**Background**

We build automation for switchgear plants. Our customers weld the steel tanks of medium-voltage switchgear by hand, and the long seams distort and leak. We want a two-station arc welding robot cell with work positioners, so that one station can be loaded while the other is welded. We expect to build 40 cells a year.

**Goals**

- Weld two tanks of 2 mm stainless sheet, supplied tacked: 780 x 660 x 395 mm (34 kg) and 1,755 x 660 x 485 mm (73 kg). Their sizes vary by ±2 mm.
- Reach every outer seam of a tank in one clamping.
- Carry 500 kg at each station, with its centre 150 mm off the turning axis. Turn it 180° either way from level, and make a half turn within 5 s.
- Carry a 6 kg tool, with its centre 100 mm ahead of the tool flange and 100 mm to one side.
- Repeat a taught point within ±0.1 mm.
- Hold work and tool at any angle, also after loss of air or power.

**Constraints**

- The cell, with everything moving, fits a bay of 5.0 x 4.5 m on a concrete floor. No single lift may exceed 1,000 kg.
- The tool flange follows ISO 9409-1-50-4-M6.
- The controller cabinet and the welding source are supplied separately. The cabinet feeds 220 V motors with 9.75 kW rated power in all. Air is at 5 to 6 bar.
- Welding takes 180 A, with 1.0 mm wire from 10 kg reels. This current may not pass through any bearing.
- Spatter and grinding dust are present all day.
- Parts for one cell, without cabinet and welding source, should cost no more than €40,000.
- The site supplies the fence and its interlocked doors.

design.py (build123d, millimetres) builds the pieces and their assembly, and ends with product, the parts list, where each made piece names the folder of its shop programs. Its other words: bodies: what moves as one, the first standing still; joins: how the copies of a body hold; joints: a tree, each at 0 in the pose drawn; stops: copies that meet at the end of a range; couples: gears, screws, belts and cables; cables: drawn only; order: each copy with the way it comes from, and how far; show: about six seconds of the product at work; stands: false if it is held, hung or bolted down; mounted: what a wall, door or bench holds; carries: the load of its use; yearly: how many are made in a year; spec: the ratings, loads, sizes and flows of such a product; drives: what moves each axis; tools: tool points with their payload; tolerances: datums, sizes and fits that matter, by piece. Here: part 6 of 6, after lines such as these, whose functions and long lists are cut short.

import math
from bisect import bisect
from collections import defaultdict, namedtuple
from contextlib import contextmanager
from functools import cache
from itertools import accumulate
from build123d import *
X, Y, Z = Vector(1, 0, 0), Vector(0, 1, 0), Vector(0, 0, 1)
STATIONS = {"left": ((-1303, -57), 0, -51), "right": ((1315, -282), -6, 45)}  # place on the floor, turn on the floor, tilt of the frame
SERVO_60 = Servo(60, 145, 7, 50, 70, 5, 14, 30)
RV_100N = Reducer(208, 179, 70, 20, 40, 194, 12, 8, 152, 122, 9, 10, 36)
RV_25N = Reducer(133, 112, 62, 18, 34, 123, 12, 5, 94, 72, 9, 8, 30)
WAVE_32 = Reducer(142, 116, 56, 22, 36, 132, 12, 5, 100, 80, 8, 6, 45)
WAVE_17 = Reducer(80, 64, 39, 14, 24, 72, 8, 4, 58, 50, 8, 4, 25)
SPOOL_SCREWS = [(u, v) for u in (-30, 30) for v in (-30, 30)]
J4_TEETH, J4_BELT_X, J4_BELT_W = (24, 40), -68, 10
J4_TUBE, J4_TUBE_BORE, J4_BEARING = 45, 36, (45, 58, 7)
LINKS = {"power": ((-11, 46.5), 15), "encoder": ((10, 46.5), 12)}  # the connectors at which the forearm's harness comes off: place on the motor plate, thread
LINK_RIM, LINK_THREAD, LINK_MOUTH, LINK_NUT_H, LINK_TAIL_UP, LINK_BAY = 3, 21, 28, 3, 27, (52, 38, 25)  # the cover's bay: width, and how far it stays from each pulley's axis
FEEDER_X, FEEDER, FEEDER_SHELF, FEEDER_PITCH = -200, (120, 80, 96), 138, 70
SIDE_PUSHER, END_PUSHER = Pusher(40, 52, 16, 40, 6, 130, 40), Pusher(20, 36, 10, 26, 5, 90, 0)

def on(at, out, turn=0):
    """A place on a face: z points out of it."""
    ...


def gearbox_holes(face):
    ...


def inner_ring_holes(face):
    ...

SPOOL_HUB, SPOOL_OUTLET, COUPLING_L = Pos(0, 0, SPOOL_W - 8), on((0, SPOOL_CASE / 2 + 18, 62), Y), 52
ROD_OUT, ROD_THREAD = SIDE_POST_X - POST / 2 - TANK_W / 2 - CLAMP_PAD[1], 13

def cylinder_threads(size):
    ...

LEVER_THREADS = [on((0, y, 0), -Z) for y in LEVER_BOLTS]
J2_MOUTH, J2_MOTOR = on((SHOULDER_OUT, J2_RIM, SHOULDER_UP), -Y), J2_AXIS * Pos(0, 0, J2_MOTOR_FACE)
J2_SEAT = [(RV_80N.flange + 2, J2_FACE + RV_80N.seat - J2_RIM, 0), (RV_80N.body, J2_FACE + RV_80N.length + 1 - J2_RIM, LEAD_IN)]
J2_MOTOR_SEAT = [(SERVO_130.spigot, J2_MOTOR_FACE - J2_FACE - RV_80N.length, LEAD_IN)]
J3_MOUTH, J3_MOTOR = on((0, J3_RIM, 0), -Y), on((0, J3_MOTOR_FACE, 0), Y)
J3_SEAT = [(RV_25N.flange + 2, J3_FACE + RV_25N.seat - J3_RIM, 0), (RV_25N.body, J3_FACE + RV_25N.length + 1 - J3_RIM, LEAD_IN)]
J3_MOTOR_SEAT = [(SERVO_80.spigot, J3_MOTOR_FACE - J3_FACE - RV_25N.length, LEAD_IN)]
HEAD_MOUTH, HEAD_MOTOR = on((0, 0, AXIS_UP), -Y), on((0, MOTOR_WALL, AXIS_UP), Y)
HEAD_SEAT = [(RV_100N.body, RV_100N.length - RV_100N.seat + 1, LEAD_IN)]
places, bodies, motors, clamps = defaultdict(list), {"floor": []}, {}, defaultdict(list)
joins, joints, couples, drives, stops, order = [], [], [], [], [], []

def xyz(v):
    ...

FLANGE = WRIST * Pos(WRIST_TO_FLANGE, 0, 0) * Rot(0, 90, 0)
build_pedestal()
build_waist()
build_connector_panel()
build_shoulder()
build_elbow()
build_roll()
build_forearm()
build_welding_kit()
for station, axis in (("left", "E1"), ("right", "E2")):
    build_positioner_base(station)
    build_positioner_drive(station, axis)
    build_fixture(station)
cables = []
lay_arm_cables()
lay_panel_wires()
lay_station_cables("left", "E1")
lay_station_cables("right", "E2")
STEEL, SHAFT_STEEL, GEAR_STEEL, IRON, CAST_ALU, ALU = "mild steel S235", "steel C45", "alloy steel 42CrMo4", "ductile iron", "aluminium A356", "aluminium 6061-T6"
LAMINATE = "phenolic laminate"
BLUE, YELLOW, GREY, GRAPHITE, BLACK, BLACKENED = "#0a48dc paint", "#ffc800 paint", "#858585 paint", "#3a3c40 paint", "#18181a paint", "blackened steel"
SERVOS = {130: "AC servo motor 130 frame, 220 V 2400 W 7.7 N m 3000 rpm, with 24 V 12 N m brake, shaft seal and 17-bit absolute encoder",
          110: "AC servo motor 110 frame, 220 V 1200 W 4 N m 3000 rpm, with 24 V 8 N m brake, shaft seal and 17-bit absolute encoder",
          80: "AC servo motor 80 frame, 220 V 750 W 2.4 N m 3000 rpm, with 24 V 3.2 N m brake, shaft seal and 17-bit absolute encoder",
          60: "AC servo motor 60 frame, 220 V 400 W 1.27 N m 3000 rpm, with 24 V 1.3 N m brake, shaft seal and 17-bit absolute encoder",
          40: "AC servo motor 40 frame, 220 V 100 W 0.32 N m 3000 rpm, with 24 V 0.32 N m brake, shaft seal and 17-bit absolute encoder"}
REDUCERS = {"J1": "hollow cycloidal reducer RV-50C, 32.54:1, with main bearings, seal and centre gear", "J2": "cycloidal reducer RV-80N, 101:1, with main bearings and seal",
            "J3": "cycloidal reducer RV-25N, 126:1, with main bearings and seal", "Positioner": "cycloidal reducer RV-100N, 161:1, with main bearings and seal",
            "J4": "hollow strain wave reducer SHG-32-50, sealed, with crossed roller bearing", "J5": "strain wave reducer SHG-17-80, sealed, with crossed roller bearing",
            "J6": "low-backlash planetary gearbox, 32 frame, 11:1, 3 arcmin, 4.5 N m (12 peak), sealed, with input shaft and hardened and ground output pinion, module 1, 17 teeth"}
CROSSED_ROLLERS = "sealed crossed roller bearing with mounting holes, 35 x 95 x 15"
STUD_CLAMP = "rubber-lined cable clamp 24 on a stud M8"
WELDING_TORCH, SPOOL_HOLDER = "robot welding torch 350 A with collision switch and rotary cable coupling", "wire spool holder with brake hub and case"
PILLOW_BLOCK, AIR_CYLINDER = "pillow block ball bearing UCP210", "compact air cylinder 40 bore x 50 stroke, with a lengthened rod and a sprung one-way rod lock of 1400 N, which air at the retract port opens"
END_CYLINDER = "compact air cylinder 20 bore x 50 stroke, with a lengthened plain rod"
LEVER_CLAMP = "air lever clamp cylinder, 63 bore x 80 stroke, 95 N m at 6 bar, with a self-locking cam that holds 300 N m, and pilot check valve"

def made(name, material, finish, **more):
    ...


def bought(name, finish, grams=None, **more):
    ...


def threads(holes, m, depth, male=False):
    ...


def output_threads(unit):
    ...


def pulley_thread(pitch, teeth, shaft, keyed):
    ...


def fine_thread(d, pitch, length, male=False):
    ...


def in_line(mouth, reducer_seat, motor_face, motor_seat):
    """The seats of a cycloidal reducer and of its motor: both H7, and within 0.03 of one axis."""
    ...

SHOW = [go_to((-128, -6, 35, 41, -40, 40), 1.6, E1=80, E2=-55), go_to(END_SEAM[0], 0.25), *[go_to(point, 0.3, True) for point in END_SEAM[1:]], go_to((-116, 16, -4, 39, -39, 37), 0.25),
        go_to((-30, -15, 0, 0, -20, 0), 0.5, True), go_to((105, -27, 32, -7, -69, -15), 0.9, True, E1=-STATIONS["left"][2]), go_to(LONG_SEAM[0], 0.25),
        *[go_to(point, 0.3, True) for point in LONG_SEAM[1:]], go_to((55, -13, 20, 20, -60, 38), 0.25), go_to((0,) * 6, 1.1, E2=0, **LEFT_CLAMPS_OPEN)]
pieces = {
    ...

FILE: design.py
    "Core plug": bought("rubber blanking plug for a 48 hole", "black rubber", 12, material="rubber EPDM"),
    "Elbow housing": made("Elbow housing", CAST_ALU, BLUE),
    "Elbow harness clamp": bought(STUD_CLAMP, BLACKENED, 50, threads=threads([Location()], 8, 10, male=True)),
    "J3 reducer case": bought(REDUCERS["J3"], "steel", 1400),
    "J3 reducer output": bought(REDUCERS["J3"], "steel", 2400, threads=output_threads(RV_25N)),
    "J3 reducer input": bought(REDUCERS["J3"], "steel", 250),
    "Servo 80 stator": bought(SERVOS[80], BLACK, 1900),
    "Servo 80 rotor": bought(SERVOS[80], "steel", 800),
    "Servo 80 brake": bought(SERVOS[80], BLACK, 650),
    "Servo 80 encoder": bought(SERVOS[80], BLACK, 150),
    "J4 reducer case": bought(REDUCERS["J4"], "steel", 1300),
    "J4 reducer output": bought(REDUCERS["J4"], "steel", 1450, threads=output_threads(WAVE_32)),
    "J4 reducer wave generator": bought(REDUCERS["J4"], "steel", 400),
    "J4 drive tube": made("J4 drive tube", ALU, "aluminium"),
    "J4 motor plate": made("J4 motor plate", ALU, BLUE),
    "J4 nut bar": made("J4 nut bar", STEEL, "zinc steel"),
    "Link power socket": bought("keyed push-pull bulkhead socket M15 x 1, 12 poles, 250 V 5 A", "zinc steel", 22, threads=fine_thread(LINKS["power"][1], 1, LINK_THREAD, male=True)),
    "Link power nut": bought("slotted ring nut M15 x 1", "zinc steel", 2, threads=fine_thread(LINKS["power"][1], 1, LINK_NUT_H)),
    "Link power plug": bought("keyed push-pull plug, size 15, angled, 12 poles, 250 V 5 A", "#e87818 plastic", 24),
    "Link encoder socket": bought("keyed push-pull bulkhead socket M12 x 1, screened, 12 poles", "zinc steel", 14, threads=fine_thread(LINKS["encoder"][1], 1, LINK_THREAD, male=True)),
    "Link encoder nut": bought("slotted ring nut M12 x 1", "zinc steel", 2, threads=fine_thread(LINKS["encoder"][1], 1, LINK_NUT_H)),
    "Link encoder plug": bought("keyed push-pull plug, size 12, angled, screened, 12 poles", "#2e8b57 plastic", 16),
    "Bearing 6809 outer ring": bought("ball bearing 6809-2RS, 45 x 58 x 7", "steel", 25),
    "Bearing 6809 inner ring": bought("ball bearing 6809-2RS, 45 x 58 x 7", "steel", 15),
    "Servo 60 stator": bought(SERVOS[60], BLACK, 1000),
    "Servo 60 rotor": bought(SERVOS[60], "steel", 420),
    "Servo 60 brake": bought(SERVOS[60], BLACK, 330),
    "Servo 60 encoder": bought(SERVOS[60], BLACK, 70),
    "J4 tube pulley": bought("timing pulley HTD 5M, 40 teeth, D bore", "aluminium", 75, threads=pulley_thread(5, J4_TEETH[1], J4_TUBE, False)),
    "Set screw M4": bought("ISO4026 M4x4", BLACKENED),
    "J4 motor pulley": bought("timing pulley HTD 5M, 24 teeth, keyed", "aluminium", 35, threads=pulley_thread(5, J4_TEETH[0], SERVO_60.shaft, True)),
    "J4 belt": bought("toothed belt HTD 405-5M-10", "black rubber", 16, material="rubber CR"),
    "J4 belt cover": made("J4 belt cover", "PA12", BLUE),
    "Cable dome": made("Cable dome", "PA12", BLUE),
    "Dome bush": bought("split rubber strain-relief bush 11, for a 24 hole", "black rubber", 5, material="rubber EPDM"),
    "J4 flange": made("J4 flange", ALU, BLUE),
    "J4 liner": made("J4 liner", ALU, "aluminium"),
    "Forearm": made("Forearm", CAST_ALU, BLUE),
    "Wrist body": made("Wrist body", ALU, BLUE),
    "Bearing 688 outer ring": bought("ball bearing 688-2RS, 8 x 16 x 5", "steel", 3),
    "Bearing 688 inner ring": bought("ball bearing 688-2RS, 8 x 16 x 5", "steel", 1),
    "Mitre gear": bought("hardened mitre gear, module 1, 20 teeth, D bore", "steel", 11),
    "Mitre shim": bought("ground spacer 8 x 10.5 x 4, chosen in steps of 0.05 to set the mesh", "steel", 1),
    "Dowel 4x10": bought("ISO2338 4x10", "steel"),
    "J6 ring": made("J6 ring", ALU, BLUE),
    "J6 eccentric ring": made("J6 eccentric ring", SHAFT_STEEL, "zinc steel"),
    "J6 seal": bought("rotary shaft lip seal 35 x 42 x 4", "black rubber", 3, material="rubber NBR"),
    "J6 reducer case": bought(REDUCERS["J6"], "steel", 120, threads=threads(gearbox_holes(Location()), 3, 8)),
    "J6 reducer output": bought(REDUCERS["J6"], "steel", 55),
    "J6 reducer input": bought(REDUCERS["J6"], "steel", 35),
    "J6 wheel": made("J6 wheel", GEAR_STEEL, "steel"),
    "J6 bearing outer ring": bought(CROSSED_ROLLERS, "steel", 370),
    "J6 bearing inner ring": bought(CROSSED_ROLLERS, "steel", 250, threads=threads(inner_ring_holes(Location()), 4, 10)),
    "J6 wheel spacer": bought("shim ring DIN 988 35 x 45 x 1", "steel", 5),
    "J6 key": bought("parallel key DIN 6885-3 A 5 x 3 x 10", "steel", 1),
    "Tool flange": made("Tool flange", SHAFT_STEEL, "zinc steel"),
    "Bearing 6806 outer ring": bought("ball bearing 6806-2RS, 30 x 42 x 7", "steel", 16),
    "Bearing 6806 inner ring": bought("ball bearing 6806-2RS, 30 x 42 x 7", "steel", 10),
    "J5 reducer case": bought(REDUCERS["J5"], "steel", 330),
    "J5 reducer output": bought(REDUCERS["J5"], "steel", 380, threads=output_threads(WAVE_17)),
    "J5 reducer wave generator": bought(REDUCERS["J5"], "steel", 130),
    "J5 hub": made("J5 hub", ALU, "aluminium"),
    "J6 hub": made("J6 hub", ALU, "aluminium"),
    "J6 input shaft": made("J6 input shaft", GEAR_STEEL, "steel"),
    "Input shaft seal": bought("rotary shaft lip seal 8 x 15 x 3", "black rubber", 1, material="rubber NBR"),
    "Input shaft spacer": bought("bearing spacer 8 x 10.5 x 8", "steel", 3),
    "Wrist motor plate": made("Wrist motor plate", STEEL, "zinc steel"),
    "Servo 40 stator": bought(SERVOS[40], BLACK, 340),
    "Servo 40 rotor": bought(SERVOS[40], "steel", 110),
    "Servo 40 brake": bought(SERVOS[40], BLACK, 180),
    "Servo 40 encoder": bought(SERVOS[40], BLACK, 40),
    "Wrist motor plug": bought("keyed push-pull motor plug, size 10, angled, 6 poles, 250 V 5 A", "#e87818 plastic", 6),
    "Wrist encoder plug": bought("keyed push-pull encoder plug, size 7, angled, screened, 7 poles", "#2e8b57 plastic", 4),
    "Wrist pulley 34": bought("timing pulley HTD 3M, 34 teeth, keyed", "aluminium", 24, threads=pulley_thread(3, 34, 8, True)),
    "Wrist pulley 24": bought("timing pulley HTD 3M, 24 teeth, keyed", "aluminium", 11, threads=pulley_thread(3, 24, 8, True)),
    "Wrist pulley 40": bought("timing pulley HTD 3M, 40 teeth, D bore", "aluminium", 33, threads=pulley_thread(3, 40, 8, False)),
    "J5 belt": bought("toothed belt HTD 498-3M-9", "black rubber", 11, material="rubber CR"),
    "Left forearm cover": made("Left forearm cover", "PA12", BLUE),
    "J6 belt": bought("toothed belt HTD 588-3M-9", "black rubber", 13, material="rubber CR"),
    "Right forearm cover": made("Right forearm cover", "PA12", BLUE),
    "Dowel 6x12": bought("ISO2338 6x12", "steel"),
    "Torch mount": made("Torch mount", LAMINATE, "#d8d8d0 paint"),
    "Washer M6": bought("ISO7089 M6", "zinc steel"),
    "Torch body": bought(WELDING_TORCH, "aluminium", 1100),
    "Torch swivel": bought(WELDING_TORCH, "brass", 150),
    "Torch nut": bought(WELDING_TORCH, "brass", 120),
    "Torch neck": bought(WELDING_TORCH, "black plastic", 380),
    "Feeder bracket": made("Feeder bracket", STEEL, BLUE),
    "Feeder insulator": made("Feeder insulator", LAMINATE, "#6b4226 plastic"),
    "Feeder bush": bought("insulating shoulder bush M6", "black plastic", 1, material="PA6-GF30"),

    "Wire feeder": bought("four-roll wire feeder with 24 V 80 W gear motor", "#55585c paint", 3200, threads=threads([on((x, 0, 0), -Z) for x in (-FEEDER_PITCH / 2, FEEDER_PITCH / 2)], 6, 14)),
    "Harness bracket": made("Harness bracket", STEEL, BLUE),
    "Harness clamp": bought("twin cable clamp block with rubber inserts, 24 and 11, 58 high", "black plastic", 70, material="PP"),
    "Lock nut M6": bought("ISO7040 M6", "zinc steel"),
    "Spool bracket": made("Spool bracket", STEEL, BLACK),
    "Spool case": bought(SPOOL_HOLDER, "#26272b plastic", 1300, threads=threads([on((u, v, 0), -Z) for u, v in SPOOL_SCREWS], 6, 12) + threads([SPOOL_HUB], 16, 22) + threads([SPOOL_OUTLET], 12, 16)),
    "Conduit coupling": bought("quick coupling M12 for wire conduit", "brass", 70, material="brass C360", threads=threads([Location()], 12, 12, True)),
    "Wire reel": bought("welding wire 1.0 on a D270 reel, 10 kg", "copper", 10500),
    "Spool lid": bought("screw-on lid for the spool case", "#3a3b40 plastic", 500, threads=threads([SPOOL_HUB], 16, 18, male=True)),
    "Base foot": made("Base foot", STEEL, BLUE),
    "Foot cap": made("Foot cap", STEEL, BLUE),
    "Base rail": made("Base rail", STEEL, BLUE),
    "Rail cap": made("Rail cap", STEEL, BLUE),
    "Column deck": made("Column deck", STEEL, BLUE),
    "Head column": made("Head column", STEEL, BLUE),
    "Head plate": made("Head plate", STEEL, BLUE),
    "Column gusset": made("Column gusset", STEEL, BLUE),
    "Tail column": made("Tail column", STEEL, BLUE),
    "Tail plate": made("Tail plate", STEEL, BLUE),
    "Air regulator": bought("air filter regulator G1/4 with gauge", BLACK, 350),
    "Clamp valve": bought("5/2 double-solenoid valve 24 V 3 W with check valve and pressure switch, in its guard", "#d8c8a8 paint", 700),
    "Inlet box": bought("socket box for motor and encoder leads, keyed, 40 A", GREY, 400),
    "Return terminal": bought("insulated terminal block with welding socket 35-50, 350 A", "black plastic", 160),
    "Cable bush": bought("rubber cable bush for a 22 hole", "black rubber", 4, material="rubber EPDM"),
    "Head block": made("Head block", STEEL, BLACKENED),
    "Positioner reducer case": bought(REDUCERS["Positioner"], "steel", 3300),
    "Positioner reducer output": bought(REDUCERS["Positioner"], "steel", 5900, threads=output_threads(RV_100N)),
    "Positioner reducer input": bought(REDUCERS["Positioner"], "steel", 400),
    "Motor plug": bought("keyed push-pull motor plug, angled, 6 poles, 40 A", "zinc steel", 130),
    "Drive disc": made("Drive disc", SHAFT_STEEL, BLACKENED),
    "Bearing riser": made("Bearing riser", STEEL, BLACKENED),
    "Bearing pad": made("Bearing pad", LAMINATE, "#6b4226 plastic"),
    "Insulating disc": made("Insulating disc", LAMINATE, "#26272b plastic"),
    "Flange bush": bought("insulating shoulder bush M12 of glass-cloth laminate", "#6b4226 plastic", 4, material=LAMINATE),
    "Pillow block bush": bought("insulating shoulder bush M16 of glass-cloth laminate", "#6b4226 plastic", 7, material=LAMINATE),
    "Washer M12": bought("ISO7089 M12", "zinc steel"),
    "Frame side": made("Frame side", STEEL, YELLOW),
    "Frame end": made("Frame end", STEEL, YELLOW),
    "Frame flange": made("Frame flange", STEEL, BLACK),
    "Tail shaft": made("Tail shaft", SHAFT_STEEL, BLACKENED),
    "Pillow block": bought(PILLOW_BLOCK, "#2f5f4f paint", 2100),
    "Pillow block ring": bought(PILLOW_BLOCK, "steel", 600),
    "Washer M16": bought("ISO7089 M16", "zinc steel"),
    "Brush holder": made("Brush holder", LAMINATE, "#6b4226 plastic"),
    "Brush spring": made("Brush spring", "spring steel", "steel"),
    "Return brush": bought("copper-graphite earthing brush 40 x 34, 350 A, with 35 mm2 lead", "copper", 230),
    "Washer M8": bought("ISO7089 M8", "zinc steel"),
    "Head cover": made("Head cover", STEEL, GREY),
    "Head cover end": made("Head cover end", STEEL, GREY),
    "Cover end": made("Cover end", STEEL, GREY),
    "Cover lug": made("Cover lug", STEEL, GREY),
    "Tail cover": made("Tail cover", STEEL, GREY),
    "Cover front": made("Cover front", STEEL, GREY),
    "Bed side": made("Bed side", STEEL, GRAPHITE),
    "Bed end": made("Bed end", STEEL, GRAPHITE),
    "Bed centre": made("Bed centre", STEEL, GRAPHITE),
    "Cross strip": made("Cross strip", STEEL, BLACKENED),
    "Rest": made("Rest", SHAFT_STEEL, BLACKENED),
    "Contact rest": made("Contact rest", "brass C360", "brass"),
    "Return bar": made("Return bar", "copper", "copper"),
    "Cable lug": bought("copper cable lug 35 mm2, M10", "copper", 22),
    "Post foot": made("Post foot", STEEL, BLACK),
    "Side post": made("Side post", STEEL, BLACK),
    "Post plug": bought("square tube plug 40 x 40", "black plastic", 9, material="LDPE"),
    "Cable tie": bought("cable tie 4.8 on an adhesive mount 19 x 19", "white plastic", 2, material="PA6"),
    "Tube tie": bought("black cable tie 4.8 on an adhesive mount 19 x 19", "black plastic", 2, material="PA6"),
    "End post": made("End post", STEEL, BLACK),
    "Stop post": made("Stop post", STEEL, BLACK),
    "Stop riser": made("Stop riser", STEEL, BLACKENED),
    "Stop bar": made("Stop bar", STEEL, "zinc steel"),
    "Stop guide": made("Stop guide", STEEL, "zinc steel"),
    "End stop": made("End stop", SHAFT_STEEL, BLACKENED),
    "Air manifold": bought("twin air manifold with two sequence valves and eighteen 8 mm push-in fittings", "aluminium", 1100),
    "Left tank": bought("switchgear tank of 2 mm stainless sheet, tacked for welding", "#dcdcdc paint", 34000, material="stainless steel 304", prop=True),
    "Clamp pad": made("Clamp pad", STEEL, BLACKENED),
    "Clamp plate": made("Clamp plate", STEEL, BLACKENED),
    "Clamp upright": made("Clamp upright", STEEL, BLACK),
    "Clamp spacer": bought("steel spacer sleeve 9 x 20 x 40", BLACKENED, 78),
    "Clamp cylinder": bought(AIR_CYLINDER, "aluminium", 820, threads=threads(cylinder_threads(SIDE_PUSHER), SIDE_PUSHER.screw, 14)),
    "Clamp rod": bought(AIR_CYLINDER, "chrome", 290, threads=threads([Pos(0, 0, ROD_OUT)], 8, ROD_THREAD)),
    "End cylinder": bought(END_CYLINDER, "aluminium", 240, threads=threads(cylinder_threads(END_PUSHER), END_PUSHER.screw, 14)),
    "End rod": bought(END_CYLINDER, "chrome", 95),
    "Pad screw": bought("ISO10642 M8x16", BLACKENED),
    "Lever clamp body": bought(LEVER_CLAMP, GRAPHITE, 1900, threads=threads(LEVER_THREADS, 8, 16)),
    "Lever clamp arm": bought(LEVER_CLAMP, "steel", 320),
    "End bar": made("End bar", STEEL, GRAPHITE),
    "Edge block": made("Edge block", STEEL, "zinc steel"),
    "Locator": made("Locator", SHAFT_STEEL, BLACKENED),
    "Right tank": bought("switchgear tank of 2 mm stainless sheet, tacked for welding", "#dcdcdc paint", 73000, material="stainless steel 304", prop=True),
    **{name: bought("ISO4762 " + name.split()[1], BLACKENED) for name in places if name.startswith("Screw ")},
}

product = {
    "name": "Two-station arc welding robot cell: six-axis arm and two positioners",
    "yearly": 40,
    "pieces": pieces,
    "bodies": bodies,
    "joins": joins,
    "joints": joints,
    "stops": stops,
    "couples": couples,
    "drives": drives,
    "tools": [{"on": "Tool flange-1", "at": xyz(FLANGE), "payload_kg": 6}],
    "cables": cables,
    "order": order,
    "stands": False,
    "mounted": ["Floor plate-1"] + [f"Base foot-{k}" for k in (2, 3, 6, 7)],  # the site's anchors are left out
    "carries": [{"on": [name for name in bodies[f"{station} frame"] if name.startswith(("Rest-", "Contact rest-"))], "newtons": 4900} for station in STATIONS],  # with 740 N m about the axis at most
    "spec": {"grams": 1600000, "watts": 9750, "volts": 220},  # the mass is an estimate: arm 160 kg, pedestal 130, each positioner with its fixture 600, and the two tanks
    "tolerances": {"Turret": in_line(J2_MOUTH, J2_SEAT, J2_MOTOR, J2_MOTOR_SEAT), "Elbow housing": in_line(J3_MOUTH, J3_SEAT, J3_MOTOR, J3_MOTOR_SEAT),
                   "Head block": in_line(HEAD_MOUTH, HEAD_SEAT, HEAD_MOTOR, J2_MOTOR_SEAT)},
    "show": SHOW,
}
